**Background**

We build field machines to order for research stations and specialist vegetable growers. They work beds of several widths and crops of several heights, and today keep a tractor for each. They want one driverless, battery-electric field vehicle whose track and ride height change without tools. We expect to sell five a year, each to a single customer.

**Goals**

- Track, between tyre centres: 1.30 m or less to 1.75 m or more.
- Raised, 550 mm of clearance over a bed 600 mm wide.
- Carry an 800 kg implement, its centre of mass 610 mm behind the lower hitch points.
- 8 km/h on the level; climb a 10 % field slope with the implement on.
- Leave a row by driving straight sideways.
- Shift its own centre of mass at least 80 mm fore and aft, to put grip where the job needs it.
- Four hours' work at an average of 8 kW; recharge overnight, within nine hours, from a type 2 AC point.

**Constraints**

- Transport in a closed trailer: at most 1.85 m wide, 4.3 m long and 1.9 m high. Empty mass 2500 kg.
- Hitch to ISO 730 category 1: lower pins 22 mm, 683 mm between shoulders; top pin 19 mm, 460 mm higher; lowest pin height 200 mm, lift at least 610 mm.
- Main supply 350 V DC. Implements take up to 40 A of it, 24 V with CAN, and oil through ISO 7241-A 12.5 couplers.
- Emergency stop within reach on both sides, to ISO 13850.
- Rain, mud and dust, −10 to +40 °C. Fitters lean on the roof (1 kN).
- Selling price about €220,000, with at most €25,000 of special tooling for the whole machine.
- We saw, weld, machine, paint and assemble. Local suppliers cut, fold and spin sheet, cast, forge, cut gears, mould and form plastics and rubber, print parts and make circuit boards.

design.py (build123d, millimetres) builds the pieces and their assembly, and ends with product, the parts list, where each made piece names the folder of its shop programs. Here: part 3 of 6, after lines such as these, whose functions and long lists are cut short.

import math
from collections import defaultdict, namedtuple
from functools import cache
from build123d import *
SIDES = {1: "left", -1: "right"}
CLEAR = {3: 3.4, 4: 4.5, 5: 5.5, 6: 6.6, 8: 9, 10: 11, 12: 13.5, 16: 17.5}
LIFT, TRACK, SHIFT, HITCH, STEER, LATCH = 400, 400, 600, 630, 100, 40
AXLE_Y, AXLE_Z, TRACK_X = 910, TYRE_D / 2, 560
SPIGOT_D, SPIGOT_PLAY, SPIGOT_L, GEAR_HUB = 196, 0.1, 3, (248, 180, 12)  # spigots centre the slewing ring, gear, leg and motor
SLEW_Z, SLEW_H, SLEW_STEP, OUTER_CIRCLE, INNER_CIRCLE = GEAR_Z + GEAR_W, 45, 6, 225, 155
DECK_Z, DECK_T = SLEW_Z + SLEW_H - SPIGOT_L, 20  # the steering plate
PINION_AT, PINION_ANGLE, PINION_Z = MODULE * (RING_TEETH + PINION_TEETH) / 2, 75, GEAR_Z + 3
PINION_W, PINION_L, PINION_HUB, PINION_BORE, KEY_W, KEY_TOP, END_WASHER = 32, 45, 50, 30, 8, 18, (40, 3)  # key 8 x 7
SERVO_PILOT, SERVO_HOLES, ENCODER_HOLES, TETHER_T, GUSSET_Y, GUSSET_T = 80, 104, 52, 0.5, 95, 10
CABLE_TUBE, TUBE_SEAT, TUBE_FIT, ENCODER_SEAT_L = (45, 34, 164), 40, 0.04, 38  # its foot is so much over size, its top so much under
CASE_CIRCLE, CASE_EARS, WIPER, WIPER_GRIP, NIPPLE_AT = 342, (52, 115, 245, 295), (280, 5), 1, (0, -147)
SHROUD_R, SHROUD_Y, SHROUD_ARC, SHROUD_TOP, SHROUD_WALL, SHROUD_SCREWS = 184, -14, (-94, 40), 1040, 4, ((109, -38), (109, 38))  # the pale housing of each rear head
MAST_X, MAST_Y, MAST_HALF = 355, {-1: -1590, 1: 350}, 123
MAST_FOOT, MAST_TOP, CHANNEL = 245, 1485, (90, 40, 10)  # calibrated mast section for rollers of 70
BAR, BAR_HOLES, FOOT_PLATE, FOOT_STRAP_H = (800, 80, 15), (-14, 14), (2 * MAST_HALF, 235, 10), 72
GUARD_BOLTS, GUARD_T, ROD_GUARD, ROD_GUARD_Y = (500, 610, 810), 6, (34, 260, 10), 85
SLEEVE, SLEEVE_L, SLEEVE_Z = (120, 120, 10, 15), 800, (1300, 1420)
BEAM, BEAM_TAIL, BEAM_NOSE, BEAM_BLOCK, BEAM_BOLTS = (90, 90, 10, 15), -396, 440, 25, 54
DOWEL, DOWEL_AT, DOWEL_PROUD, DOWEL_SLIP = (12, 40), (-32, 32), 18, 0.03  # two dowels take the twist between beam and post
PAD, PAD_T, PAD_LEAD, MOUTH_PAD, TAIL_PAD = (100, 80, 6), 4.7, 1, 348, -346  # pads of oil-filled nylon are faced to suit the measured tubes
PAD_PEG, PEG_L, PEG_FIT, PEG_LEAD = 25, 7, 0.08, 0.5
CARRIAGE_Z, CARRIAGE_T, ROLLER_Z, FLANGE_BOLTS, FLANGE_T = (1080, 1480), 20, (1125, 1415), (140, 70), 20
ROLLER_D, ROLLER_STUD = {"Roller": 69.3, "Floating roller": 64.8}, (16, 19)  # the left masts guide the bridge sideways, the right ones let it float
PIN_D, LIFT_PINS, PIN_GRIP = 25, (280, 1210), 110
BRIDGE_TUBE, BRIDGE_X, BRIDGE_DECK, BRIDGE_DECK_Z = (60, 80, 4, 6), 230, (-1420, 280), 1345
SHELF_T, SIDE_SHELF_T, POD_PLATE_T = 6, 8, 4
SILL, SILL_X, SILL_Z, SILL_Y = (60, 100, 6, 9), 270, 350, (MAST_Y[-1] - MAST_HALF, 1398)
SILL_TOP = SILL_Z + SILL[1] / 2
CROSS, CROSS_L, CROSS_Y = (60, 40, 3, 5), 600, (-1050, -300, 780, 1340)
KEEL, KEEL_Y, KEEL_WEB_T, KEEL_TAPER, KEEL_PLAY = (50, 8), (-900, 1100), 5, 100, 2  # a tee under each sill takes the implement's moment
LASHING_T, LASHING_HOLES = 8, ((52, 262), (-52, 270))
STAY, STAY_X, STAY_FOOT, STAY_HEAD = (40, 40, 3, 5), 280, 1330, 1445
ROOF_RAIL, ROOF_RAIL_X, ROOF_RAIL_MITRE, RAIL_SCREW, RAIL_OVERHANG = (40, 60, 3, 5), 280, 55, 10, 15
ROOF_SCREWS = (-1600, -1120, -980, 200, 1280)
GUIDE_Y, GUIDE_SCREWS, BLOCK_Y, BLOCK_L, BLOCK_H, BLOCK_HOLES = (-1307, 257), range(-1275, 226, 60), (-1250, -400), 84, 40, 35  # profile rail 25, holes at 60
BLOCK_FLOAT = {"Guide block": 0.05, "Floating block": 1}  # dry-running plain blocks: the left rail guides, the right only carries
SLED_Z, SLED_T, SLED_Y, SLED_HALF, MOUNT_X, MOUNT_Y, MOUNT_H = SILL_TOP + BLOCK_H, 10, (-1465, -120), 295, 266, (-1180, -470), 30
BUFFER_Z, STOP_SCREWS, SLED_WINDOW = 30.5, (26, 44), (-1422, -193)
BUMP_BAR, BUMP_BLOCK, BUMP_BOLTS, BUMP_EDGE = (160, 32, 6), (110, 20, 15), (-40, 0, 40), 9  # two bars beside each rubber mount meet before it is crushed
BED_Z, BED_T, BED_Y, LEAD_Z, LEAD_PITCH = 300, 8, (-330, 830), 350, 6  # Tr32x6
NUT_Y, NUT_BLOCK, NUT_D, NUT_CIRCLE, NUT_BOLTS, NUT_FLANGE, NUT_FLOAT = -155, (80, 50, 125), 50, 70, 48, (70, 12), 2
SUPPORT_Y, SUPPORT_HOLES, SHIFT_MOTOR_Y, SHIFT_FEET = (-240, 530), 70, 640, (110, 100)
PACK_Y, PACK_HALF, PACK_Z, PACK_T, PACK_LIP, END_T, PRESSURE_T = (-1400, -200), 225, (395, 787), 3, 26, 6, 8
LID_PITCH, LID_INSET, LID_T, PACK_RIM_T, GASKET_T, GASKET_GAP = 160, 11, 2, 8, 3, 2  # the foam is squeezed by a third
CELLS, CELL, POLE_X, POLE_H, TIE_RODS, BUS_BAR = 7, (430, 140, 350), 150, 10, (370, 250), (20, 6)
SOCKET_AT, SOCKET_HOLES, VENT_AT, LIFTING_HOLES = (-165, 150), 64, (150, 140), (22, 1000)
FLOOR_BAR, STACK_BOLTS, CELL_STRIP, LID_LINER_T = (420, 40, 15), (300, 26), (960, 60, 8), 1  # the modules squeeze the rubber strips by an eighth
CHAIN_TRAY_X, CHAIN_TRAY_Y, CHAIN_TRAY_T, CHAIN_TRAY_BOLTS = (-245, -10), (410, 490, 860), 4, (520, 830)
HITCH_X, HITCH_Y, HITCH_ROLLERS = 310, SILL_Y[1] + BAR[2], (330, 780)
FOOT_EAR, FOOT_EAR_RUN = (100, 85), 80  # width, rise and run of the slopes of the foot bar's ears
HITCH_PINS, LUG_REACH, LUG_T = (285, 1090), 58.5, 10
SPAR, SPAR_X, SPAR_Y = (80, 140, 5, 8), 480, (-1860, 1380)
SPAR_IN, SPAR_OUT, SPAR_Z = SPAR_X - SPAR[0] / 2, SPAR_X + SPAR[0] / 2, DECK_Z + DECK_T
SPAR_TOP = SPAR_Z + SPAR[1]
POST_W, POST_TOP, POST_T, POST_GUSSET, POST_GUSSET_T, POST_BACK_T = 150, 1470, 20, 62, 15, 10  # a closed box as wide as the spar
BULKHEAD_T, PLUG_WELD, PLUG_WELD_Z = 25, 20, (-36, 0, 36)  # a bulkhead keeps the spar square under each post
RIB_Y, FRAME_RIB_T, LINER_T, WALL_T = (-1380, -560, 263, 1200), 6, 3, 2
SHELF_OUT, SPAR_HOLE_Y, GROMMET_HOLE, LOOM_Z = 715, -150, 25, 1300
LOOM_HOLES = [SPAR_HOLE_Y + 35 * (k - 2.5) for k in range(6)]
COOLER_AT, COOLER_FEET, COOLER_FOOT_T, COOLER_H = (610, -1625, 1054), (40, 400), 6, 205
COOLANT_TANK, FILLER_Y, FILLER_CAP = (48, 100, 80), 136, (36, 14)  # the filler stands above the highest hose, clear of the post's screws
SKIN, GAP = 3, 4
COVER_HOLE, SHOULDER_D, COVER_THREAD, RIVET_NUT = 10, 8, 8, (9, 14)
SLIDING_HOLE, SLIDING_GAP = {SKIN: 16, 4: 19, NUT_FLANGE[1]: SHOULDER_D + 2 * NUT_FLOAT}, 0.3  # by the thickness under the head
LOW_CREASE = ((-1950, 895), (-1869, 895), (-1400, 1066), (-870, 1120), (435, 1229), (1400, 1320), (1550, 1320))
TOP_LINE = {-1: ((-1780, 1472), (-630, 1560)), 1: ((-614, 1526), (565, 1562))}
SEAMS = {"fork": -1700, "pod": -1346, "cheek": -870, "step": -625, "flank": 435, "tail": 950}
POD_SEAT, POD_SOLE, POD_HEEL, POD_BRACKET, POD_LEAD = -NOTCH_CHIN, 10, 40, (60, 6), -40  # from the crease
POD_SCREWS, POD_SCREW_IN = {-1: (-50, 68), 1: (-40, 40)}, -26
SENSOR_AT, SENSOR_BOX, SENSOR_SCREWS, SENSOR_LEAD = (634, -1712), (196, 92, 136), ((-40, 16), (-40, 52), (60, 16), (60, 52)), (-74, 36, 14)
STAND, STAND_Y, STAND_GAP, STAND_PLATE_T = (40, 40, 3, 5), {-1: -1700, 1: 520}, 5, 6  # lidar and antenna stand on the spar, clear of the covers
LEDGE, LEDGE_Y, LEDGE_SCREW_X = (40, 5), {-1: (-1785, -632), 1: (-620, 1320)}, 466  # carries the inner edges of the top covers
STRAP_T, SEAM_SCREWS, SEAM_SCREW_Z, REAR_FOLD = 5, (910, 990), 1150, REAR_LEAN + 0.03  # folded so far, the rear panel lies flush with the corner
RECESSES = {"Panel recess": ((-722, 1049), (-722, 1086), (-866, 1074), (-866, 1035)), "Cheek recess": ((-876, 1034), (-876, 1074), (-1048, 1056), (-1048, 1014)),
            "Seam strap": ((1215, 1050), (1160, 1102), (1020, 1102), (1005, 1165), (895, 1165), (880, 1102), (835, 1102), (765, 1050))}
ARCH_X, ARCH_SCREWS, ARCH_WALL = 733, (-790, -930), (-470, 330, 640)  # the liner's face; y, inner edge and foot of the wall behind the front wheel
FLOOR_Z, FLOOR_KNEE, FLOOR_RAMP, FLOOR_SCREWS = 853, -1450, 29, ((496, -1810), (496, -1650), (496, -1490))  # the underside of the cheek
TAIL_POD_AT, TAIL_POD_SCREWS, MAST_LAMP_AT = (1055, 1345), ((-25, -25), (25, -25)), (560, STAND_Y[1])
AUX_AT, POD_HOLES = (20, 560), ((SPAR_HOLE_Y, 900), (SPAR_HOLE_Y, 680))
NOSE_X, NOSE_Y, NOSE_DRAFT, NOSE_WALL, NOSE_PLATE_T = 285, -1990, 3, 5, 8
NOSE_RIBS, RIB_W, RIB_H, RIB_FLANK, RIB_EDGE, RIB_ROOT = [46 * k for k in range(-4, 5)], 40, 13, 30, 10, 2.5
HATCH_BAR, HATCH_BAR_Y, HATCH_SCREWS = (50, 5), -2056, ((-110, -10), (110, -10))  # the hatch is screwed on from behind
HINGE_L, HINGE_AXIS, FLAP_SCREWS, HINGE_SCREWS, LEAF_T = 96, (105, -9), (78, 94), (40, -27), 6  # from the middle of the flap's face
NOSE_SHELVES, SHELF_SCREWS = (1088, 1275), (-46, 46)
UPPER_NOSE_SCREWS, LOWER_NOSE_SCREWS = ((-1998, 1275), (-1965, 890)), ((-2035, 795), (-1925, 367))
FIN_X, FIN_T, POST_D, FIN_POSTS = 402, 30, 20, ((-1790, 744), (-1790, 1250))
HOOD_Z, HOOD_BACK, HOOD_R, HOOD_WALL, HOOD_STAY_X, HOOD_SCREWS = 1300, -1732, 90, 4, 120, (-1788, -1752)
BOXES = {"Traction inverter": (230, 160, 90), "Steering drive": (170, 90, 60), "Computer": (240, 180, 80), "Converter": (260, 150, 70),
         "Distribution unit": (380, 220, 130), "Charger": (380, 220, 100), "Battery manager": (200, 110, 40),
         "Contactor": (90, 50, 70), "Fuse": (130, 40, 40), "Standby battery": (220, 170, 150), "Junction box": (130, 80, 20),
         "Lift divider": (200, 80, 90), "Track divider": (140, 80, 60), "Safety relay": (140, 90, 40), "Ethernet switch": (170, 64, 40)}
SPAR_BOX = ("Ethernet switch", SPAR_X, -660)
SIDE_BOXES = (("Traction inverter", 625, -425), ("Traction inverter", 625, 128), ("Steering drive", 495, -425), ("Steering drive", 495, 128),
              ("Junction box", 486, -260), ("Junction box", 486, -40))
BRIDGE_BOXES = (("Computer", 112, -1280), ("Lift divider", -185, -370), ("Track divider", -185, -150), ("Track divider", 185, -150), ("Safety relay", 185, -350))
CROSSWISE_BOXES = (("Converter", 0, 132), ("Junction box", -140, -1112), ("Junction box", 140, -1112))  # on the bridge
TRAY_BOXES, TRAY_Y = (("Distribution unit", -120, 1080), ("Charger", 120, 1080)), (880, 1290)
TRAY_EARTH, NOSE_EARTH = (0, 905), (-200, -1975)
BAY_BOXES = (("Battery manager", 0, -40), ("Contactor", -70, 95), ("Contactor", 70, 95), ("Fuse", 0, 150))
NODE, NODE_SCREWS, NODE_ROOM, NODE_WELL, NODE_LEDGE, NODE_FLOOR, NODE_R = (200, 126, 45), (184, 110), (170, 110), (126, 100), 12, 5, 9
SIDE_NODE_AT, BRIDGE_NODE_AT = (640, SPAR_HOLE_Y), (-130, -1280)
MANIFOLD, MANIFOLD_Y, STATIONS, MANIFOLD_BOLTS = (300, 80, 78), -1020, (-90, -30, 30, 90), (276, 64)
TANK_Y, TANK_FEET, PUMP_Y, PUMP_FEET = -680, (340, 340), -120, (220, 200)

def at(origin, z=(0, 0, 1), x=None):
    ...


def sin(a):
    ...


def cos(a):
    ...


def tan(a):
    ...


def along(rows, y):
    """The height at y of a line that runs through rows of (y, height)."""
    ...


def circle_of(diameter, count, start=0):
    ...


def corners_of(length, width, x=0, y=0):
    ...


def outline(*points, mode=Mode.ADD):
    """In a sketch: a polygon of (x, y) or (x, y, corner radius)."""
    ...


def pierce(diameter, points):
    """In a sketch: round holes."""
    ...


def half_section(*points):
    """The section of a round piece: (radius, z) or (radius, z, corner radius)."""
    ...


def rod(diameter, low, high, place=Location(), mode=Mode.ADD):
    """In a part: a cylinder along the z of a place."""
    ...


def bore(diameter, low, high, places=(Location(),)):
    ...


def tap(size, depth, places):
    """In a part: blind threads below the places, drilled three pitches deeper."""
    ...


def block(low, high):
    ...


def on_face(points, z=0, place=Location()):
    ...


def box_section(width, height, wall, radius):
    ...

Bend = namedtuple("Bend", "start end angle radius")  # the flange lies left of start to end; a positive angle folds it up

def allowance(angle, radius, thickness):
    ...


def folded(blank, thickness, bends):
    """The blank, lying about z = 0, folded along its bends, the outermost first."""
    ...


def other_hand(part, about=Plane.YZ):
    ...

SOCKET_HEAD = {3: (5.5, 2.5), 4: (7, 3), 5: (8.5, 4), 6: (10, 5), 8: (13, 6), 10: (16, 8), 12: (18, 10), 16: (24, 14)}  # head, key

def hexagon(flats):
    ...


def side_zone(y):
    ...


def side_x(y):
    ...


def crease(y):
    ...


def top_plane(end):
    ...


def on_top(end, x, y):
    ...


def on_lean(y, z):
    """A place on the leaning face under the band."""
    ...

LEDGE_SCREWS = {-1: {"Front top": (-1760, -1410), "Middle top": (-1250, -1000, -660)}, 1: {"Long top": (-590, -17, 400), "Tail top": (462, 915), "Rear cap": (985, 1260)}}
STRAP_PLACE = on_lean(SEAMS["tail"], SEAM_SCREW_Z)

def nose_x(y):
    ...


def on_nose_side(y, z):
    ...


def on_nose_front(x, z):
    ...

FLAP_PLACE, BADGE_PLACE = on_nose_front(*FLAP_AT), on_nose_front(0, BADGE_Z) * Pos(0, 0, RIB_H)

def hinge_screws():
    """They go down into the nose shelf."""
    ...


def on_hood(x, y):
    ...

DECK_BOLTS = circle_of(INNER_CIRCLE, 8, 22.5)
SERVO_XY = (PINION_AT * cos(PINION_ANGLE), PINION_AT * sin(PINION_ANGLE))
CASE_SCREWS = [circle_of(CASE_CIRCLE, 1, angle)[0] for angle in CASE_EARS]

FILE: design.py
def make_slew_inner():
    spigot = (SPIGOT_D - SPIGOT_PLAY) / 2
    with BuildPart() as ring:
        revolve(half_section((60, SLEW_STEP), (spigot, SLEW_STEP), (spigot, 17.05), (spigot + 4.95, 22), (spigot, 26.95), (spigot, SLEW_H), (60, SLEW_H)), Axis.Z)
        bore(CLEAR[12], 0, SLEW_H, on_face(DECK_BOLTS))
    return ring.part


SERVO_NOSE = PINION_Z + PINION_L + 2 - SPAR_Z


def make_steering_motor():
    spigot = (SERVO_PILOT - SPIGOT_PLAY) / 2
    with BuildPart() as motor:
        with BuildSketch():
            RectangleRounded(128, 128, 12)
            pierce(CLEAR[10], corners_of(SERVO_HOLES, SERVO_HOLES))
        extrude(amount=12)
        revolve(half_section((0, 31), (23.05, 31), (23.05, -10), (20.05, -10), (20.05, SERVO_NOSE), (spigot - 1, SERVO_NOSE), (spigot, SERVO_NOSE + 1), (spigot, 0),
                             (57, 0), (57, 130), (52, 135), (52, 270), (44, 275), (44, 305, 4), (0, 305)), Axis.Z)
        bore(46.1, -10, 31)
        add(block((-22, -22, 300), (22, 22, 318)))
    return motor.part


SHAFT_END = PINION_Z + 1 - SPAR_Z


def make_steering_shaft():
    radius, shoulder = PINION_BORE / 2 - 0.01, PINION_Z + PINION_L - SPAR_Z
    with BuildPart() as shaft:
        revolve(half_section((0, SHAFT_END), (radius - 1, SHAFT_END), (radius, SHAFT_END + 1), (radius, shoulder), (20, shoulder), (20, -9.9), (23, -9.9), (23, 30.9), (0, 30.9)), Axis.Z)
        add(block((10, 0.02 - KEY_W / 2, SHAFT_END + 2), (KEY_TOP, KEY_W / 2 - 0.02, shoulder - 2)))
        bore(8, SHAFT_END, SHAFT_END + 20)
    return shaft.part


def make_encoder():  # it rides on the tube, and two arms of spring steel keep it from turning
    with BuildPart() as encoder:
        rod(74, 4, 24)
        with BuildSketch(Plane.YZ):
            for way in (-1, 1):
                knee, tip = ENCODER_HOLES - 7, ENCODER_HOLES + 6
                outline(*[(way * y, z) for y, z in ((30, 10), (knee, 10), (knee, 0), (tip, 0), (tip, TETHER_T), (knee + TETHER_T, TETHER_T), (knee + TETHER_T, 10 + TETHER_T), (30, 10 + TETHER_T))][::way])
        extrude(amount=9, both=True)
        bore(CLEAR[4], 0, TETHER_T, on_face([(0, -ENCODER_HOLES), (0, ENCODER_HOLES)]))
        bore(48.1, 0, 24)
    return encoder.part


ENCODER_SCREW = at((TUBE_SEAT / 2 + 8, 0, 28.5), (1, 0, 0))


def make_encoder_hub():
    with BuildPart() as hub:
        revolve(half_section((TUBE_SEAT / 2, 4), (24, 4), (24, 24.5), (28, 24.5), (28, 33), (TUBE_SEAT / 2, 33)), Axis.Z)
        bore(4, -9, 1, [ENCODER_SCREW])
    return hub.part


# ======================================================================= centre frame

MAST_L = MAST_TOP - MAST_FOOT
WEB_HOLES = [at((x, 0, z), (0, -1, 0)) for x in BAR_HOLES for z in (BAR[1] / 2, MAST_L - BAR[1] / 2)]
GUARD_Y = 25  # from the back of the channel
FLANGE_HOLES = [at((side * CHANNEL[0] / 2, GUARD_Y, z - MAST_FOOT), (side, 0, 0)) for side in SIDES for z in GUARD_BOLTS]


def channel_section():
    width, depth, wall = CHANNEL
    with BuildSketch() as section:
        Rectangle(width, depth, align=(Align.CENTER, Align.MIN))
        with Locations((0, wall)):
            Rectangle(width - 2 * wall, depth, align=(Align.CENTER, Align.MIN), mode=Mode.SUBTRACT)
    return section.sketch


def make_mast_channel():
    with BuildPart() as channel:
        extrude(channel_section(), MAST_L)
        bore(10, -CHANNEL[2], 0, WEB_HOLES + FLANGE_HOLES)
    return channel.part


def make_hitch_channel():
    with BuildPart() as channel:
        extrude(channel_section(), MAST_L)
    return channel.part


def make_foot_plate(height=FOOT_PLATE[1]):
    width, _, thickness = FOOT_PLATE
    with BuildPart() as plate:
        with BuildSketch():
            outline((8 - width / 2, MAST_FOOT, 4), (width / 2 - 8, MAST_FOOT, 4), (width / 2 - 8, MAST_FOOT + height, 10), (8 - width / 2, MAST_FOOT + height, 10))
            pierce(PIN_D, [(0, LIFT_PINS[0])])
        extrude(amount=thickness / 2, both=True)
    return plate.part


ROD_GUARD_BOLTS, GUARD_FOOT = [(-ROD_GUARD_Y, z) for z in GUARD_BOLTS[:2]], MAST_FOOT + FOOT_PLATE[1] + 4


def make_fin_lug():
    (y, z), web = FIN_POSTS[0], MAST_Y[-1] - MAST_HALF
    with BuildPart() as lug:
        with BuildSketch():
            outline((y - 14, z - 14, 8), (web, z - 14), (web, z + 70), (y - 14, z + 14, 8))
            pierce(6, [(y, z)])
        extrude(amount=LUG_T / 2, both=True)
    return lug.part


def make_lashing_lug():
    """It closes the end of the front cross tube."""
    with BuildPart() as lug:
        with BuildSketch():
            outline((-180, 318, 4), (-180, 292, 10), (-50, 238, 30), (80, 232, 20), (80, 318, 4))
            pierce(25, LASHING_HOLES)
        extrude(amount=LASHING_T / 2, both=True)
    return lug.part


def make_mast_guard():
    inner, front, top = -GUARD_Y - 14, -ROD_GUARD_Y - ROD_GUARD[0] / 2, GUARD_FOOT + ROD_GUARD[1]
    with BuildPart() as guard:
        with BuildSketch():
            outline((front, 322, 4), (62, 322, 8), (62, 846, 8), (inner, 846, 4), (inner, top, 4), (front, top, 4))
            pierce(CLEAR[10], [(-GUARD_Y, z) for z in GUARD_BOLTS] + ROD_GUARD_BOLTS)
        extrude(amount=GUARD_T / 2, both=True)
    return guard.part


def make_rod_guard():
    """Backs the guard's edge beside the piston rod."""
    with BuildPart() as guard:
        with BuildSketch():
            with Locations((-ROD_GUARD_Y, GUARD_FOOT + ROD_GUARD[1] / 2)):
                RectangleRounded(*ROD_GUARD[:2], 4)
            pierce(10, ROD_GUARD_BOLTS)
        extrude(amount=ROD_GUARD[2] / 2, both=True)
    return guard.part


BAR_BOLTS = [(side * (MAST_X + x), 0) for side in SIDES for x in BAR_HOLES]


def make_tie_bar(bolted=True):
    length, height, thickness = BAR
    with BuildPart() as bar:
        with BuildSketch():
            RectangleRounded(length, height, 4)
            if bolted:
                pierce(CLEAR[10], BAR_BOLTS)
        extrude(amount=thickness / 2, both=True)
        tap(RAIL_SCREW, 24, [at((side * ROOF_RAIL_X, height / 2, 0), (0, 1, 0)) for side in SIDES])
    return bar.part


def make_foot_bar():
    """It carries the hitch. Its ears close the ends of the sills, which are welded to them all round."""
    (length, height, thickness), (width, rise) = BAR, FOOT_EAR
    top = MAST_FOOT + height
    half = ((length / 2, MAST_FOOT, 4), (length / 2, top, 4), (SILL_X + width / 2, top + rise, 10), (SILL_X - width / 2, top + rise, 10), (SILL_X - width / 2 - FOOT_EAR_RUN, top, 40))
    with BuildPart() as bar:
        with BuildSketch():
            outline(*half, *((-x, *rest) for x, *rest in half[::-1]))
        extrude(amount=thickness / 2, both=True)
    return bar.part


def box_tube(section, low, high, start=0, end=0):
    """In a part: a box section along z; start and end are mitres, which move the cut along z with x."""
    reach = section[0]
    extrude(Pos(0, 0, low - reach) * box_section(*section), high - low + 2 * reach)
    split(bisect_by=Plane((0, 0, low), z_dir=(-tan(start), 0, 1)), keep=Keep.TOP)
    split(bisect_by=Plane((0, 0, high), z_dir=(-tan(end), 0, 1)), keep=Keep.BOTTOM)


STOP_BOLTS = [y + way * reach for y, way in zip(GUIDE_Y, (-1, 1)) for reach in STOP_SCREWS]


# Tubes that lie along y have their own z along y, and their own y pointing down.
def make_sill():
    with BuildPart() as sill:
        box_tube(SILL, *SILL_Y)
        bore(6, -SILL[2], 0, [at((0, -SILL[1] / 2, y), (0, -1, 0)) for y in [*GUIDE_SCREWS, *STOP_BOLTS, *CHAIN_TRAY_BOLTS]])
    return sill.part


def make_cross_tube():
    with BuildPart() as tube:
        box_tube(CROSS, -CROSS_L / 2, CROSS_L / 2)
    return tube.part


def make_keel():
    with BuildPart() as keel:
        with BuildSketch(Plane.XY.offset(KEEL_Y[0])):
            Rectangle(*KEEL)
        extrude(amount=KEEL_Y[1] - KEEL_Y[0])
    return keel.part


def make_keel_web():
    """Two cross tubes pass through its notches, and the rear lift pin on its way out."""
    (front, rear), low, top = KEEL_Y, MAST_FOOT + KEEL[1], SILL_TOP - SILL[1]
    width, height, _, radius = CROSS
    with BuildPart() as web:
        with BuildSketch():
            outline((front, low), (rear, low), (rear + KEEL_TAPER, top - KEEL_WEB_T), (rear + KEEL_TAPER, top), (front - KEEL_TAPER, top), (front - KEEL_TAPER, top - KEEL_WEB_T))
            with Locations(*((y, top) for y in (*CROSS_Y[1:3], MAST_Y[1]))):
                RectangleRounded(width + 2 * KEEL_PLAY, 2 * (height + KEEL_PLAY), radius, mode=Mode.SUBTRACT)
        extrude(amount=KEEL_WEB_T / 2, both=True)
    return web.part


STAY_TOP = (MAST_Y[1] + MAST_HALF + BAR[2], STAY_HEAD)
STAY_RUN = Vector(0, STAY_FOOT - STAY_TOP[0], SILL_TOP - STAY_HEAD)
STAY_SLOPE = math.degrees(math.atan2(-STAY_RUN.Z, STAY_RUN.Y))


def make_stay():
    with BuildPart() as stay:
        box_tube(STAY, 0, STAY_RUN.length, -STAY_SLOPE, 90 - STAY_SLOPE)
    return stay.part


BAR_Y = {"nose": MAST_Y[-1] - MAST_HALF - BAR[2] / 2, "front": MAST_Y[-1] + MAST_HALF + BAR[2] / 2, "rear": MAST_Y[1] - MAST_HALF - BAR[2] / 2,
         "stay": MAST_Y[1] + MAST_HALF + BAR[2] / 2, "hitch": HITCH_Y - BAR[2] / 2}
RAIL_RUN = ROOF_RAIL[1] / 2 * tan(ROOF_RAIL_MITRE)
RAIL_ENDS = (BAR_Y["nose"] - RAIL_OVERHANG + RAIL_RUN, BAR_Y["hitch"] + RAIL_OVERHANG - RAIL_RUN)


def make_roof_rail():  # its own x points up
    width, height, wall, radius = ROOF_RAIL
    with BuildPart() as rail:
        box_tube((height, width, wall, radius), *RAIL_ENDS, ROOF_RAIL_MITRE, -ROOF_RAIL_MITRE)
        bore(CLEAR[RAIL_SCREW], -wall, 0, [at((-height / 2, 0, y), (-1, 0, 0)) for y in BAR_Y.values()])
        bore(18, -wall, 0, [at((height / 2, 0, y), (1, 0, 0)) for y in list(BAR_Y.values())[1:-1]])
        bore(RIVET_NUT[0], -wall, 0, [at((height / 2, 0, y), (1, 0, 0)) for y in ROOF_SCREWS])
    return rail.part


def make_stop_plate():  # screwed on, so that the runner blocks can be changed
    with BuildPart() as plate:
        with BuildSketch():
            outline((0, 0), (54, 0), (54, 10, 3), (17, 10, 3), (17, BLOCK_H - 1, 4), (0, BLOCK_H - 1))
        extrude(amount=10, both=True)
        bore(CLEAR[6], -10, 0, [at((x, 10, 0), (0, 1, 0)) for x in STOP_SCREWS])
        bore(5, -17, 0, [at((0, BUFFER_Z, 0), (-1, 0, 0))])
    return plate.part


SUPPORT_BOLTS = [(side * SUPPORT_HOLES / 2, y) for y in SUPPORT_Y for side in SIDES]
SHIFT_BOLTS = corners_of(*SHIFT_FEET, 0, SHIFT_MOTOR_Y)
END_SWITCHES = [(30, NUT_Y), (30, NUT_Y + SHIFT)]


def make_drive_bed():
    with BuildPart() as bed:
        with BuildSketch():
            outline(*((x, y, 10) for x, y in ((-75, BED_Y[0]), (75, BED_Y[0]), (75, BED_Y[1]), (-75, BED_Y[1]))))
            pierce(8, SUPPORT_BOLTS + SHIFT_BOLTS)
            pierce(12, END_SWITCHES)
        extrude(amount=BED_T / 2, both=True)
    return bed.part

def box_screws(name):
    """Small boxes have two screws, the others four."""
    length, width, _ = BOXES[name]
    return [(0, way * (length / 2 - 10)) for way in (-1, 1)] if width < 100 else corners_of(width - 20, length - 20)


def box_holes(boxes, turned=False):
    return [(x + v, y + u) if turned else (x + u, y + v) for name, x, y in boxes for u, v in box_screws(name)]


def make_tray():
    with BuildPart() as tray:
        with BuildSketch():
            with Locations((0, sum(TRAY_Y) / 2)):
                RectangleRounded(530, TRAY_Y[1] - TRAY_Y[0], 10)
            with Locations(*((x, y) for _, x, y in TRAY_BOXES)):
                RectangleRounded(150, 300, 20, mode=Mode.SUBTRACT)
            pierce(6, box_holes(TRAY_BOXES) + [TRAY_EARTH])
        extrude(amount=SHELF_T / 2, both=True)
    return tray.part


# ---- Nose frame

NOSE_PLATE = Plane(on_nose_side(NOSE_Y, 0) * Pos(0, 0, -NOSE_WALL - NOSE_PLATE_T / 2))
NOSE_BUTT = BAR_Y["nose"] - BAR[2] / 2


def make_nose_plate():
    flat = lambda *points: [(NOSE_PLATE.to_local_coords(on_nose_side(y, z).position).X, z, *radius) for y, z, *radius in points]
    with BuildPart() as plate:
        with BuildSketch():
            outline(*flat((NOSE_BUTT - 0.5, 275), (-1912, 285, 10), (-2056, 540, 30), (-2056, 812, 8), (-2014, 848, 8), (-2014, 1292, 8), (-1900, 1368, 30), (NOSE_BUTT - 0.5, 1470)))
            for window in (((-1830, 400), (-1890, 400), (-1995, 570), (-1995, 760), (-1830, 760)), ((-1830, 930), (-1960, 930), (-1960, 1235), (-1830, 1235))):
                outline(*flat(*((y, z, 15) for y, z in window)), mode=Mode.SUBTRACT)
            pierce(6, flat(*UPPER_NOSE_SCREWS, *LOWER_NOSE_SCREWS))
        extrude(amount=NOSE_PLATE_T / 2, both=True)
    return plate.part


INLET_AT, INLET_SCREWS, NOSE_SHELF_T = (-148, -2040), 76, 10


def make_nose_shelf():
    side = lambda y: (nose_x(y) - (NOSE_WALL + NOSE_PLATE_T) / cos(NOSE_DRAFT), y)
    facet = lambda x: tuple((on_nose_front(x, 0) * Pos(0, 0, -NOSE_WALL)).position)[:2]
    half = [side(-1940), side(-2014), (232, -2052), facet(196), facet(74), facet(66)]
    half += [(SHELF_SCREWS[1] + run, facet(0)[1] - rise) for run, rise in ((13, 0), (7, RIB_H), (-7, RIB_H), (-13, 0))]  # a tongue reaches into the rib
    with BuildPart() as shelf:
        with BuildSketch():
            outline(*half, *((-x, y) for x, y in half[::-1]))
            with Locations((60, -2025)):
                RectangleRounded(220, 90, 20, mode=Mode.SUBTRACT)
            notch = corners_of(HINGE_L + 30, 2 * (NOSE_WALL + LEAF_T), -13)  # the flap's hinge shuts against it
            outline(*(tuple((FLAP_PLACE * Pos(x, 0, z)).position)[:2] for x, z in (notch[k] for k in (0, 1, 3, 2))), mode=Mode.SUBTRACT)
            pierce(6, [(INLET_AT[0] + way * INLET_SCREWS / 2, INLET_AT[1]) for way in (-1, 1)] + [NOSE_EARTH])
            pierce(12, [(way * side(y)[0], y) for way in SIDES for y, _ in UPPER_NOSE_SCREWS[:1]])  # room for the tips of the nose's screws
            pierce(4, [tuple((FLAP_PLACE * place).position)[:2] for place in hinge_screws()])
        extrude(amount=NOSE_SHELF_T / 2, both=True)
        tap(6, 14, [on_nose_front(x, 0) * Pos(0, 0, RIB_H - NOSE_WALL) for x in SHELF_SCREWS])
    return shelf.part


def make_hatch_bar():
    half = nose_x(HATCH_BAR_Y) - (NOSE_WALL + NOSE_PLATE_T) / cos(NOSE_DRAFT)
    with BuildPart() as bar:
        with BuildSketch():
            Rectangle(2 * half, HATCH_BAR[0])
            pierce(CLEAR[6], HATCH_SCREWS)
        extrude(amount=HATCH_BAR[1] / 2, both=True)
    return bar.part


def make_hood_stay():
    base = NOSE_SHELVES[1] + NOSE_SHELF_T / 2
    seats = [Plane.YZ.location.inverse() * on_hood(0, y) * Pos(0, 0, -HOOD_WALL) for y in HOOD_SCREWS]
    front, rear = (tuple((seat * Pos(0, run, 0)).position)[:2] for seat, run in zip(seats, (-10, 10)))
    with BuildPart() as stay:
        with BuildSketch():
            outline((-1976, base), (-1942, base), (-1925, 1370, 60), (-1745, 1510, 20), rear, front, (-1960, 1400, 80))
        extrude(amount=5, both=True)
        tap(6, 10, seats)
    return stay.part


FIN_POST_L = round(FIN_X - nose_x(FIN_POSTS[0][0]) + NOSE_WALL - 0.4, 1)


def make_fin_post():
    with BuildPart() as post:
        rod(POST_D, -FIN_POST_L, 0)
        tap(6, 14, [Location()])
    return post.part


def make_earth_lug():
    with BuildPart() as lug:
        add(block((-6, -6, 0), (6, 12, 2)))
        rod(7, 10, 22, at((0, 0, 3.7), (0, 1, 0)))
        bore(CLEAR[6], 0, 2)
    return lug.part


def make_charge_inlet():  # IEC 62196 type 2
    with BuildPart() as inlet:
        Box(100, 50, 6, align=(Align.CENTER, Align.CENTER, Align.MAX))
        add(block((-30, -25, -120), (30, 25, -6)))
        rod(64, 0, 75, at((0, 30, -95), (0, -1, 0)))
        bore(52, 55, 75, [at((0, 30, -95), (0, -1, 0))])
        bore(CLEAR[6], -6, 0, on_face([(way * INLET_SCREWS / 2, 0) for way in (-1, 1)]))
    return inlet.part


# ======================================================================= bridge, beams and cylinders

def pad_places(x, half):
    """Four places round a tube that lies along its own z; their x runs along it."""
    return [at((half * cos(a), half * sin(a), x), (cos(a), sin(a), 0), (0, 0, 1)) for a in (0, 90, 180, 270)]


def make_sleeve():
    with BuildPart() as sleeve:
        box_tube(SLEEVE, -SLEEVE_L / 2, SLEEVE_L / 2)
        bore(PAD_PEG, -SLEEVE[2] - 1, 0, pad_places(MOUTH_PAD, SLEEVE[0] / 2))
    return sleeve.part


def make_beam():
    with BuildPart() as beam:
        box_tube(BEAM, BEAM_TAIL, BEAM_NOSE - BEAM_BLOCK)
        bore(PAD_PEG, -BEAM[2] - 1, 0, pad_places(TAIL_PAD, BEAM[0] / 2))
    return beam.part


def make_beam_block():
    with BuildPart() as end:
        with BuildSketch():
            RectangleRounded(*BEAM[:2], BEAM[3])
            pierce(16, corners_of(BEAM_BOLTS, BEAM_BOLTS))
            pierce(CLEAR[16], [(0, 0)])
            pierce(DOWEL[0], [(x, 0) for x in DOWEL_AT])
        extrude(amount=BEAM_BLOCK / 2, both=True)
    return end.part


def pad_name(end, place):
    return "Thin wear pad" if end > 0 and abs(Plane(place).z_dir.Y) > 0.5 else "Wear pad"


def make_wear_pad(thickness):  # its peg holds it until the beam shuts it in
    with BuildPart() as pad:
        with BuildSketch():
            RectangleRounded(*PAD)
        extrude(amount=thickness)
        chamfer(pad.edges().group_by(Axis.Z)[-1], PAD_LEAD)
        rod(PAD_PEG + PEG_FIT, -PEG_L, 0)
        chamfer(pad.edges().group_by(Axis.Z)[0], PEG_LEAD)
    return pad.part


def make_carriage_plate():
    half = CHANNEL[0] / 2
    with BuildPart() as plate:
        with BuildSketch():
            outline((-half, CARRIAGE_Z[0], 20), (half, CARRIAGE_Z[0], 20), (half, CARRIAGE_Z[1]), (-half, CARRIAGE_Z[1]))
            pierce(ROLLER_STUD[0], [(0, z) for z in ROLLER_Z])
        extrude(amount=CARRIAGE_T / 2, both=True)
        tap(10, 22, [at((half, z + way * FLANGE_BOLTS[1] / 2, 0), (1, 0, 0)) for z in SLEEVE_Z for way in (-1, 1)])
    return plate.part


def make_lift_lug():  # the pin lies across the machine, so that it and the cylinder come out of the standing mast
    half, low, top = SLEEVE[0] / 2 + CARRIAGE_T / 2, LIFT_PINS[1] - 45, SLEEVE_Z[0] - SLEEVE[1] / 2
    with BuildPart() as lug:
        with BuildSketch():
            outline((-half, low, 8), (half, low, 8), (half, top), (-half, top))
            pierce(PIN_D, [(0, LIFT_PINS[1])])
        extrude(amount=LUG_T / 2, both=True)
    return lug.part


def make_roller(name):
    radius = ROLLER_D[name] / 2
    with BuildPart() as roller:
        revolve(half_section((0, 4), (radius - 1, 4), (radius, 5), (radius, 28), (radius - 2, 30), (9, 30), (9, 32.8), (0, 32.8)), Axis.Z)
        extrude(hexagon(41), 4)
        rod(ROLLER_STUD[0], -ROLLER_STUD[1], 0)
    return roller.part


BRIDGE_Y = (MAST_Y[-1] + SLEEVE[0] / 2, MAST_Y[1] - SLEEVE[0] / 2)


def make_bridge_tube():
    with BuildPart() as tube:
        box_tube(BRIDGE_TUBE, *BRIDGE_Y)
    return tube.part


def node_screws(x, y):
    return corners_of(NODE_SCREWS[1], NODE_SCREWS[0], x, y)


HYDRAULIC_BOLTS = corners_of(*TANK_FEET, 0, TANK_Y) + corners_of(*PUMP_FEET, 0, PUMP_Y)


def make_bridge_deck():
    with BuildPart() as deck:
        with BuildSketch():
            with Locations((0, sum(BRIDGE_DECK) / 2)):
                RectangleRounded(2 * BRIDGE_X + 20, BRIDGE_DECK[1] - BRIDGE_DECK[0], 10)
            with Locations((0, TANK_Y), (0, PUMP_Y - 200)):
                RectangleRounded(260, 130, 30, mode=Mode.SUBTRACT)
            pierce(CLEAR[8], HYDRAULIC_BOLTS + corners_of(*MANIFOLD_BOLTS, 0, MANIFOLD_Y))
            pierce(6, box_holes(BRIDGE_BOXES) + box_holes(CROSSWISE_BOXES, True))
            pierce(5, node_screws(*BRIDGE_NODE_AT))
        extrude(amount=SHELF_T / 2, both=True)
    return deck.part


PIN_HEAD, PIN_THREAD, PIN_PLAY = (34, 8), (16, 24), 0.06


def pin_section():
    grip, radius, (head, height), (size, length) = PIN_GRIP + 0.3, (PIN_D - PIN_PLAY) / 2, PIN_HEAD, PIN_THREAD
    return ((0, -grip - length), (size / 2 - 1.5, -grip - length), (size / 2, 1.5 - grip - length), (size / 2, -grip - 4.15), (size / 2 - 1.5, -grip - 4.15), (size / 2 - 1.5, -grip),
            (radius - 1, -grip), (radius, 1 - grip), (radius, 0), (head / 2, 0), (head / 2, height - 1), (head / 2 - 1, height), (0, height))


def make_pin():
    with BuildPart() as pin:
        revolve(half_section(*pin_section()), Axis.Z)
    return pin.part


# Bore, rod, stroke, closed length between the pins, angle from the valve round to the cross tube of the base
CYLINDERS = {"Lift": (50, 30, LIFT, LIFT_PINS[1] - LIFT_PINS[0] - LIFT, 0), "Hitch": (50, 30, HITCH, HITCH_PINS[1] - HITCH_PINS[0], 90)}
PISTON_AT, PISTON_L, PORT_AT, EYE_L = 30, 35, (12, 70, 110), PIN_GRIP - 2 * LUG_T - 1
FLOAT_PORT, FLOAT_THREAD = at((-24, 52, PORT_AT[2]), (-1, 0, 0), (0, 0, 1)), (20, 18)  # seat of the float valve


def make_barrel(name):
    size, stem, stroke, _, turn = CYLINDERS[name]
    end, eye = PISTON_AT + PISTON_L + stroke, at((0, 0, 0), (sin(turn), cos(turn), 0), (0, 0, -1))
    with BuildPart() as barrel:
        revolve(half_section((0, 14), (22, 14), (size / 2 + 5, 24), (size / 2 + 5, end + 32), (size / 2 + 2, end + 35), (stem / 2 + 0.05, end + 35), (stem / 2 + 0.05, end), (size / 2, end), (size / 2, PISTON_AT), (0, PISTON_AT)), Axis.Z)
        rod(40, -EYE_L / 2, EYE_L / 2, eye)
        add(block((-24, size / 2 + 1, PORT_AT[2] - 30), (24, PORT_AT[1], PORT_AT[2] + 30)))  # load-holding valve
        bore(PIN_D + 0.04, -EYE_L, EYE_L, [eye])
        if name == "Hitch":
            bore(FLOAT_THREAD[0], -FLOAT_THREAD[1], 0, [FLOAT_PORT])
    return barrel.part


def make_piston_rod(name):
    size, stem, _, closed, _ = CYLINDERS[name]
    with BuildPart() as piston:
        rod(size - 0.1, PISTON_AT - closed, PISTON_AT + PISTON_L - closed)
        rod(stem, PISTON_AT + PISTON_L - closed, -14)
        rod(40, -EYE_L / 2, EYE_L / 2, Rot(0, 90, 0))
        bore(PIN_D + 0.04, -EYE_L, EYE_L, [Rot(0, 90, 0)])
    return piston.part


TRACK_BASE, TRACK_BORE, TRACK_ROD = -SLEEVE_L / 2, 50, 25


def make_track_barrel():
    start, radius, gland = TRACK_BASE + 10, TRACK_BORE / 2, TRACK_ROD / 2 + 0.05
    end = start + PISTON_L + TRACK
    with BuildPart() as barrel:
        with BuildSketch(Plane.XY.offset(TRACK_BASE)):
            RectangleRounded(FLANGE_BOLTS[0] + 20, FLANGE_BOLTS[1] + 26, 8)
            pierce(CLEAR[10], corners_of(*FLANGE_BOLTS))
        extrude(amount=-FLANGE_T)
        revolve(half_section((0, TRACK_BASE), (radius + 5, TRACK_BASE), (radius + 5, end + 50), (gland, end + 50), (gland, end), (radius, end), (radius, start), (0, start)), Axis.Z)
    return barrel.part


def make_track_rod():
    start, end = TRACK_BASE + 10, BEAM_NOSE - BEAM_BLOCK
    with BuildPart() as piston:
        rod(TRACK_BORE - 0.1, start, start + PISTON_L)
        rod(TRACK_ROD, start + PISTON_L, end)
        bore(16, end - 30, end)
    return piston.part


# ======================================================================= side frame

def make_spar():
    width, height, wall, _ = SPAR
    with BuildPart() as spar:
        box_tube(SPAR, *SPAR_Y)
        bore(GROMMET_HOLE, -height, height, [at((0, 0, SPAR_HOLE_Y), (0, 1, 0))])
        for y in MAST_Y.values():
            for way in (-1, 1):
                bore(PLUG_WELD, -wall, 0, [at((0, way * height / 2, y), (0, way, 0)), *(at((way * width / 2, z, y), (way, 0, 0)) for z in PLUG_WELD_Z)])
        bore(6, -wall, 0, [at((0, -height / 2, y), (0, -1, 0)) for _, y in box_holes([SPAR_BOX])])
    return spar.part


def make_bulkhead():
    """Dressed to the tube, pushed in, and welded through the holes in all four walls."""
    width, height, wall, radius = SPAR
    with BuildPart() as plate:
        with BuildSketch():
            RectangleRounded(width - 2 * wall - 0.1, height - 2 * wall - 0.1, radius)
        extrude(amount=BULKHEAD_T / 2, both=True)
    return plate.part


def make_steering_plate():
    half = TRACK_X - SPAR_IN
    with BuildPart() as plate:
        with BuildSketch():
            outline((-half, -172, 10), (half, -172, 60), (half, 250, 20), (-half, 250, 10))
            pierce(CABLE_TUBE[0] + 5, [(0, 0)])
            pierce(12, DECK_BOLTS)
            pierce(4, [(0, -ENCODER_HOLES), (0, ENCODER_HOLES)])
            pierce(6, [*CASE_SCREWS, *SHROUD_SCREWS, NIPPLE_AT])
            pierce(SERVO_PILOT, [SERVO_XY])
            pierce(10, corners_of(SERVO_HOLES, SERVO_HOLES, *SERVO_XY))
        extrude(amount=DECK_T / 2, both=True)
        bore(SPIGOT_D, -DECK_T / 2, SPIGOT_L - DECK_T / 2)
    return plate.part


def make_steering_gusset():
    width, height = 140, SPAR[1] - 15
    with BuildPart() as plate:
        with BuildSketch():
            outline((12, 0), (width, 0), (width, 15, 5), (18, height, 5), (0, height), (0, 12))
        extrude(amount=GUSSET_T / 2, both=True)
    return plate.part


def make_post_gusset():
    with BuildPart() as plate:
        with BuildSketch():
            Rectangle(SPAR[0] - POST_T - POST_BACK_T, POST_TOP - SPAR_TOP, align=Align.MIN)
        extrude(amount=POST_GUSSET_T / 2, both=True)
    return plate.part


def beam_bolts(level):
    return corners_of(BEAM_BOLTS, BEAM_BOLTS, 0, level)


def post_wall(thickness, hole, dowelled=False):
    with BuildPart() as post:
        with BuildSketch():
            outline((-POST_W / 2, SPAR_TOP), (POST_W / 2, SPAR_TOP), (POST_W / 2, POST_TOP, 5), (-POST_W / 2, POST_TOP, 5))
            pierce(hole, [p for level in SLEEVE_Z for p in beam_bolts(level) + [(0, level)]])
            if dowelled:
                pierce(DOWEL[0] + DOWEL_SLIP, [(x, level) for level in SLEEVE_Z for x in DOWEL_AT])
        extrude(amount=thickness / 2, both=True)
    return post.part


def make_post():
    return post_wall(POST_T, CLEAR[16], True)


def make_post_back():
    """The heads of the beam's screws pass through it."""
    return post_wall(POST_BACK_T, SOCKET_HEAD[16][0] + 2)


RIB_NAMES = dict(zip(RIB_Y, ("Front rib", "Middle rib", "Middle rib", "Rear rib")))


def make_rib(y):
    reach = min(side_x(y + way * FRAME_RIB_T / 2) for way in (-1, 1)) - (SKIN + LINER_T) / side_zone(y).z_dir.X
    low, high = (1240, 1395) if RIB_NAMES[y] == "Middle rib" else (round(max(along(LOW_CREASE, y) + 30, SPAR_TOP + 30)), round(crease(y) - 45))
    knee = SHELF_OUT if RIB_NAMES[y] == "Middle rib" else reach - 70
    with BuildPart() as rib:
        with BuildSketch():
            outline((SPAR_IN + 10, SPAR_TOP), (knee, SPAR_TOP, 5), (reach, low), (reach, high), (SPAR_IN + 10, high, 10))
            outline((SPAR_IN + 40, SPAR_TOP + 32, 20), (knee - 20, SPAR_TOP + 32, 20), (reach - 30, low + 25, 20), (reach - 30, high - 28, 20), (SPAR_IN + 40, high - 28, 20), mode=Mode.SUBTRACT)
        extrude(amount=FRAME_RIB_T / 2, both=True)
    return rib.part


def make_side_shelf():
    front, rear = RIB_Y[1] + FRAME_RIB_T / 2, RIB_Y[2] - FRAME_RIB_T / 2
    with BuildPart() as shelf:
        with BuildSketch():
            outline((SPAR_IN + 10, front), (SHELF_OUT - 6, front), (SHELF_OUT - 6, rear), (SPAR_IN + 10, rear))
            pierce(6, box_holes(SIDE_BOXES))
            pierce(5, node_screws(*SIDE_NODE_AT))
            pierce(GROMMET_HOLE + 11, [(SPAR_X, SPAR_HOLE_Y)])
        extrude(amount=SIDE_SHELF_T / 2, both=True)
    return shelf.part


def cooler_bolts():
    return corners_of(*COOLER_FEET, *COOLER_AT[:2])


def make_cooler_shelf():
    """A fork: the radiator goes up through it, and is screwed on from below."""
    x, y, _ = COOLER_AT
    half = [(SPAR_OUT, 215, 0), (x + 32, 215, 12), (x + 32, 189, 4), (x - 66, 189, 4)]
    with BuildPart() as shelf:
        with BuildSketch():
            outline(*((u, y + way * v, radius) for way in (-1, 1) for u, v, radius in half[::-way]))
            pierce(6, cooler_bolts())
        extrude(amount=SHELF_T / 2, both=True)
    return shelf.part


def make_inner_wall():
    top = lambda end, y: (y, along(TOP_LINE[end], y) - 2)
    with BuildPart() as wall:
        with BuildSketch():
            outline((-1949, 850, 10), (-1600, 850, 30), (-1380, SPAR_Z + 12, 30), (1410, SPAR_Z + 12, 10), (1462, 1320, 40), (1462, 1472, 20), (*top(1, 1345), 20), top(1, SEAMS["step"]),
                    top(-1, SEAMS["step"] - 4), (*top(-1, -1825), 20), (-1949, 1338, 20))
            with Locations(*((y, sum(SLEEVE_Z) / 2) for y in MAST_Y.values())):
                RectangleRounded(BEAM[0] + 16, SLEEVE_Z[1] - SLEEVE_Z[0] + BEAM[1] + 10, 8, mode=Mode.SUBTRACT)
            pierce(GROMMET_HOLE, [(y, LOOM_Z) for y in LOOM_HOLES])
        extrude(amount=WALL_T / 2, both=True)
    return wall.part


def make_ledge(end):
    run, (width, thickness) = lambda y: top_plane(end).to_local_coords(on_top(end, 0, y).position).Y, LEDGE
    front, rear = (run(y) for y in LEDGE_Y[end])
    with BuildPart() as ledge:
        with BuildSketch():
            outline((SPAR_IN, front), (SPAR_IN + width, front, 5), (SPAR_IN + width, rear, 5), (SPAR_IN, rear))
            pierce(6, [(LEDGE_SCREW_X, run(y)) for stations in LEDGE_SCREWS[end].values() for y in stations])
        extrude(amount=thickness / 2, both=True)
    return ledge.part


def stand_head(end):
    """The length of a stand, and the mitre under its plate."""
    slope = top_plane(end).z_dir.get_angle(Vector(0, 0, 1))
    return along(TOP_LINE[end], STAND_Y[end]) + STAND_GAP / cos(slope) - SPAR_TOP, slope


def make_stand(end):
    length, slope = stand_head(end)
    with BuildPart() as stand:
        box_tube(STAND, 0, length, end=slope)
    return stand.part


def make_sensor_plate():
    (width, depth, _), inner = SENSOR_BOX, SPAR_IN - SENSOR_AT[0]
    with BuildPart() as plate:
        with BuildSketch():
            outline((inner, -12, 6), (-width / 2 - 10, -12, 6), (-width / 2, 4, 6), (width / 2 - 24, 4, 6), (width / 2 - 24, depth - 10, 6), (inner, depth - 10, 6))
            pierce(CLEAR[5], SENSOR_SCREWS)
            pierce(GROMMET_HOLE, [SENSOR_LEAD[:2]])
        extrude(amount=STAND_PLATE_T / 2, both=True)
    return plate.part


def make_lamp_plate():
    inner = SPAR_IN - MAST_LAMP_AT[0]
    with BuildPart() as plate:
        with BuildSketch():
            outline((inner, -35, 6), (35, -35, 30), (35, 35, 30), (inner, 35, 6))
            pierce(12.5, [(0, 0)])
        extrude(amount=STAND_PLATE_T / 2, both=True)
    return plate.part


def recess_place(name):
    return STRAP_PLACE if name == "Seam strap" else on_lean(*RECESSES[name][1])


def recess_outline(name):
    outline(*((*tuple((recess_place(name).inverse() * on_lean(y, z)).position)[:2], 4) for y, z in RECESSES[name]))


def make_recess(name):
    with BuildPart() as back:
        with BuildSketch():
            recess_outline(name)
        extrude(amount=SKIN / 2, both=True)
    return back.part


def make_seam_strap():
    """It joins the rear panel to the corner, and backs the recess over the rear wheel."""
    with BuildPart() as strap:
        with BuildSketch():
            recess_outline("Seam strap")
            pierce(6, [(y - SEAMS["tail"], 0) for y in SEAM_SCREWS])
        extrude(amount=STRAP_T / 2, both=True)
    return strap.part


def make_arch_wall():
    _, inner, foot = ARCH_WALL
    with BuildPart() as wall:
        with BuildSketch():
            outline((SPAR_OUT, foot), (SPAR_OUT, SPAR_Z), (inner, SPAR_Z, 20), (inner, foot + 140, 30), (SPAR_IN, foot, 20))
        extrude(amount=WALL_T / 2, both=True)
    return wall.part


def cheek_floor_blank():
    inner, end = SPAR_IN + 1, FLOOR_KNEE + 250
    with BuildSketch() as blank:
        outline((inner, end, 4), (inner, -1922, 4), (646, -1858, 120), (650, -1765, 10), (590, FLOOR_KNEE - 6), (590, FLOOR_KNEE + 6), (674, end, 4))
        pierce(COVER_HOLE, FLOOR_SCREWS)
    return blank.sketch, SKIN, [Bend((inner, FLOOR_KNEE), (590, FLOOR_KNEE), FLOOR_RAMP, SKIN)]


def make_cheek_floor(side=1):
    with BuildPart() as floor:
        add(folded(*cheek_floor_blank()))
    return floor.part if side > 0 else other_hand(floor.part, Plane.XY)


def make_pod_bracket(end):
    (front, rear), (reach, thickness) = POD_SCREWS[end], POD_BRACKET
    with BuildPart() as bracket:
        with BuildSketch():
            outline((front - 12, SKIN + LINER_T), (rear + 12, SKIN + LINER_T), (rear + 12, reach, 6), (front - 12, reach, 6))
            pierce(6, [(x, -POD_SCREW_IN) for x in POD_SCREWS[end]])
            pierce(16, [(0, -POD_LEAD)])
        extrude(amount=thickness / 2, both=True)
    return bracket.part


def aux_bolts():
    return box_holes([("Standby battery", *AUX_AT)], True)


def make_pod_wall():
    with BuildPart() as wall:
        with BuildSketch():
            outline((440, SPAR_TOP - 14, 10), (440, 890, 20), (345, 756, 5), (496, 750, 8), (360, 328, 15), (-325, 328, 15), (-360, 465), (-386, 500, 15), (-442, 745, 15), (-484, 862), (-520, 900, 15), (-564, 1044, 15), (-544, 1064),
                    (-544, SPAR_TOP - 14, 10))
            pierce(CLEAR[6], aux_bolts())
            pierce(GROMMET_HOLE, POD_HOLES)
        extrude(amount=POD_PLATE_T / 2, both=True)
    return wall.part


def make_grommet():
    with BuildPart() as grommet:
        revolve(half_section((9, -6), (12, -6), (13, -5), (13, 0), (16, 0), (16, 2, 1), (9, 2, 1)), Axis.Z)
    return grommet.part


def make_radiator():
    with BuildPart() as radiator:
        with BuildSketch():
            RectangleRounded(COOLER_FEET[0] + 16, COOLER_FEET[1] + 20, 4)
            pierce(CLEAR[6], corners_of(*COOLER_FEET))
        extrude(amount=COOLER_FOOT_T)
        add(block((-24, -186, COOLER_FOOT_T), (24, 186, COOLER_H)))
        add([block((22, y - 3, 24), (24, y + 3, 187)) for y in range(-162, 170, 12)], mode=Mode.SUBTRACT)
        with BuildSketch(Plane((0, FILLER_Y, COOLER_H))):
            Rectangle(*COOLANT_TANK[:2])
        extrude(amount=COOLANT_TANK[2])
        rod(FILLER_CAP[0], 0, FILLER_CAP[1], Pos(0, FILLER_Y, COOLER_H + COOLANT_TANK[2]))
    return radiator.part


def make_radiator_fan():
    with BuildPart() as fan:
        add(block((-62, -180, 15), (-24, 180, 195)))
        for y in (-90, 90):
            place = at((-62, y, 105), (1, 0, 0))
            bore(164, 0, 34, [place])
            rod(56, 0, 34, place)
            add([place * Rot(0, 0, a) * block((20, -2, 8), (79, 2, 34)) for a in range(0, 360, 60)])
    return fan.part


# ======================================================================= battery and its slide

def make_guide_rail():
    with BuildPart() as rail:
        with BuildSketch(Plane.XZ.offset(-GUIDE_Y[0])):
            half = ((11.5, 0), (11.5, 7), (8.5, 10), (8.5, 13), (11.5, 16), (11.5, 22))
            outline(*half, *((-x, z) for x, z in half[::-1]))
        extrude(amount=GUIDE_Y[0] - GUIDE_Y[1])
        bore(7, 0, 22, on_face((0, y) for y in GUIDE_SCREWS))
        bore(11, 13, 22, on_face((0, y) for y in GUIDE_SCREWS))
    return rail.part


def make_guide_block(name):
    crest, root = 11.5 + BLOCK_FLOAT[name], 8.5 + BLOCK_FLOAT[name]
    with BuildPart() as runner:
        with BuildSketch(Plane.XZ):
            half = ((24, BLOCK_H), (24, 5.5), (crest, 5.5), (crest, 7.02), (root, 10.02), (root, 12.98), (crest, 15.98), (crest, 22.05))
            outline(*half, *((-x, z) for x, z in half[::-1]))
        extrude(amount=BLOCK_L / 2, both=True)
        bore(6, BLOCK_H - 10, BLOCK_H, on_face(corners_of(BLOCK_HOLES, BLOCK_HOLES)))
    return runner.part


def make_buffer():
    with BuildPart() as buffer:
        revolve(half_section((0, -10), (2.5, -10), (2.5, 0), (8, 0), (7, 15), (0, 15)), Axis.Z)
    return buffer.part


SLED_BOLTS = [p for side in SIDES for y in BLOCK_Y for p in corners_of(BLOCK_HOLES, BLOCK_HOLES, side * SILL_X, y)]
MOUNTS, SLED_EDGE = [(side * MOUNT_X, y) for side in SIDES for y in MOUNT_Y], SLED_HALF + 2


def make_sled():
    with BuildPart() as sled:
        with BuildSketch():
            with Locations((0, sum(SLED_Y) / 2)):
                RectangleRounded(2 * SLED_EDGE, SLED_Y[1] - SLED_Y[0], 20)
            with Locations((0, sum(SLED_WINDOW) / 2)):
                RectangleRounded(2 * PACK_HALF + 14, SLED_WINDOW[1] - SLED_WINDOW[0], 8, mode=Mode.SUBTRACT)
            pierce(CLEAR[6], SLED_BOLTS)
            pierce(10, MOUNTS)
            pierce(CLEAR[10], [(side * NUT_BOLTS / 2, NUT_Y) for side in SIDES])
        extrude(amount=SLED_T / 2, both=True)
        tap(6, 12, [at((side * SLED_EDGE, y + run, 0), (side, 0, 0)) for side in SIDES for y in MOUNT_Y for run in BUMP_BOLTS])
    return sled.part


def make_bump_bar():
    length, height, thickness = BUMP_BAR
    with BuildPart() as bar:
        with BuildSketch():
            with Locations((0, height / 2 - BUMP_EDGE)):
                RectangleRounded(length, height, 3)
            pierce(CLEAR[6], [(x, 0) for x in BUMP_BOLTS])
        extrude(amount=thickness / 2, both=True)
    return bar.part


def make_bump_block():
    with BuildPart() as bar:
        with BuildSketch():
            Rectangle(*BUMP_BLOCK[:2])
            pierce(6, [(x, 0) for x in BUMP_BOLTS])
        extrude(amount=BUMP_BLOCK[2] / 2, both=True)
    return bar.part


def make_isolator():
    with BuildPart() as isolator:
        revolve(half_section((0, -SLED_T), (5, -SLED_T), (5, 0), (25, 0), (22, MOUNT_H / 2), (25, MOUNT_H), (5, MOUNT_H), (5, MOUNT_H - 16), (0, MOUNT_H - 16)), Axis.Z)
    return isolator.part


NUT_SCREWS = circle_of(NUT_CIRCLE, 4, 45)
NUT_RISE = SLED_Z - LEAD_Z


def make_nut_housing():
    width, depth, height = NUT_BLOCK
    with BuildPart() as housing:
        with BuildSketch():
            with Locations((0, NUT_RISE - height / 2)):
                Rectangle(width, height)
            pierce(NUT_D + 2 * NUT_FLOAT, [(0, 0)])
        extrude(amount=-depth)
        tap(6, 16, on_face(NUT_SCREWS))
        tap(10, 24, [at((side * NUT_BOLTS / 2, NUT_RISE, -depth / 2), (0, 1, 0)) for side in SIDES])
    return housing.part


def make_lead_nut():  # it floats on its screws, and so follows the lead screw
    width, thickness = NUT_FLANGE
    with BuildPart() as nut:
        with BuildSketch():
            RectangleRounded(width, width, 6)
            pierce(SLIDING_HOLE[thickness], NUT_SCREWS)
        extrude(amount=thickness)
        rod(NUT_D, -48, 0)
        bore(32.1, -48, thickness)
    return nut.part


SUPPORT_L = 36
LEAD_END = SHIFT_MOTOR_Y - 25


def make_lead_screw():  # the thread is left plain
    front, rear = SUPPORT_Y[0] + SUPPORT_L / 2 + 0.1, SUPPORT_Y[1] - SUPPORT_L / 2 - 0.1
    with BuildPart() as screw:
        rod(32, front, rear)
        rod(19.96, front - SUPPORT_L, LEAD_END)
        add(block((8, -2.98, LEAD_END - 40), (12.5, 2.98, LEAD_END - 4)))  # key 6 x 6
    return screw.part


def make_screw_support():  # its bearings and their lock nut are left out, and a slot clears the key
    rise = LEAD_Z - BED_Z - BED_T
    with BuildPart() as support:
        with BuildSketch(Plane.XZ):
            outline((-45, 0), (45, 0), (45, 28), (26, 28), (26, rise + 26, 6), (-26, rise + 26, 6), (-26, 28), (-45, 28))
            pierce(20.04, [(0, rise)])
            with Locations((0, rise + 9)):
                Rectangle(6.4, 8, mode=Mode.SUBTRACT)
        extrude(amount=SUPPORT_L / 2, both=True)
        bore(CLEAR[8], 0, 28, on_face([(side * SUPPORT_HOLES / 2, 0) for side in SIDES]))
    return support.part


SHIFT_AXIS = at((0, 0, LEAD_Z - BED_Z - BED_T), (0, 1, 0), (0, 0, 1))


def make_shift_motor():
    with BuildPart() as motor:
        with BuildSketch():
            RectangleRounded(SHIFT_FEET[0] + 20, SHIFT_FEET[1] + 20, 6)
            pierce(CLEAR[8], corners_of(*SHIFT_FEET))
        extrude(amount=8)
        add(block((-40, -55, 4), (40, 55, 82)))
        rod(76, 55, 215, SHIFT_AXIS)
        bore(36.1, -55, -15, [SHIFT_AXIS])
        bore(44.1, -25, -15, [SHIFT_AXIS])
    return motor.part

def make_shift_hub():
    with BuildPart() as hub:
        revolve(half_section((9.98, -75), (22, -75), (22, -55.2), (18, -55.2), (18, -24.9), (22, -24.9), (22, -15.1), (0, -15.1), (0, -24), (9.98, -24)), Axis.Z)
        add(block((0, -3, -75), (12.8, 3, -24)), mode=Mode.SUBTRACT)
    return hub.part


def make_end_switch():  # senses the nut housing across a gap of 2, which its thread sets
    with BuildPart() as switch:
        rod(12, -45, 0)
    return switch.part


PACK_L, PACK_H, PACK_MID = PACK_Y[1] - PACK_Y[0], PACK_Z[1] - PACK_Z[0], sum(PACK_Y) / 2
LID_SIZE = (2 * (PACK_HALF + PACK_LIP), PACK_L + 2 * PACK_LIP)
LID_BOLTS = ([(way * (LID_SIZE[0] / 2 - LID_INSET), LID_PITCH * (k - 3.5)) for way in (-1, 1) for k in range(8)]
             + [(LID_PITCH * k, way * (LID_SIZE[1] / 2 - LID_INSET)) for way in (-1, 1) for k in (-1, 0, 1)])


def pack_tub_blank():
    setback, arc = 2 * PACK_T, allowance(90, PACK_T, PACK_T)
    floor = PACK_HALF - setback + arc / 2
    with BuildSketch() as blank:
        Rectangle(2 * (floor + arc / 2 + PACK_H - setback), PACK_L)
    return blank.sketch, PACK_T, [Bend((side * floor, side * PACK_L / 2), (side * floor, -side * PACK_L / 2), 90, PACK_T) for side in SIDES]


def make_pack_tub():
    with BuildPart() as tub:
        add(folded(*pack_tub_blank()))
    return tub.part


PACK_ROOM = (2 * (PACK_HALF - PACK_T), PACK_H - PACK_T)
CELL_Z = PACK_Z[0] + PACK_T
ROD_HOLES = corners_of(*TIE_RODS, 0, CELL[2] / 2 - PACK_ROOM[1] / 2)  # from the middle of an end wall


def pack_end(width, height, holes, thickness=END_T):
    with BuildPart() as plate:
        with BuildSketch():
            low = -PACK_ROOM[1] / 2
            outline((-width / 2, low, 4), (width / 2, low, 4), (width / 2, low + height), (-width / 2, low + height))
            for diameter, points in holes:
                pierce(diameter, points)
        extrude(amount=thickness / 2, both=True)
    return plate.part


def socket_screws():
    return [(SOCKET_AT[0] + side * SOCKET_HOLES / 2, SOCKET_AT[1]) for side in SIDES]


def make_pack_front():
    return pack_end(*PACK_ROOM, [(CLEAR[10], ROD_HOLES)])


def make_pack_rear():
    return pack_end(*PACK_ROOM, [(42, [SOCKET_AT]), (6, socket_screws()), (12, [VENT_AT])])


def make_pressure_plate():
    return pack_end(CELL[0], PACK_ROOM[1] - 17, [(CLEAR[10], ROD_HOLES), (6, box_holes(BAY_BOXES, True))], PRESSURE_T)


STACK_HOLES = [(side * STACK_BOLTS[0] / 2, STACK_BOLTS[1]) for side in SIDES]  # from the foot of the pressure plate
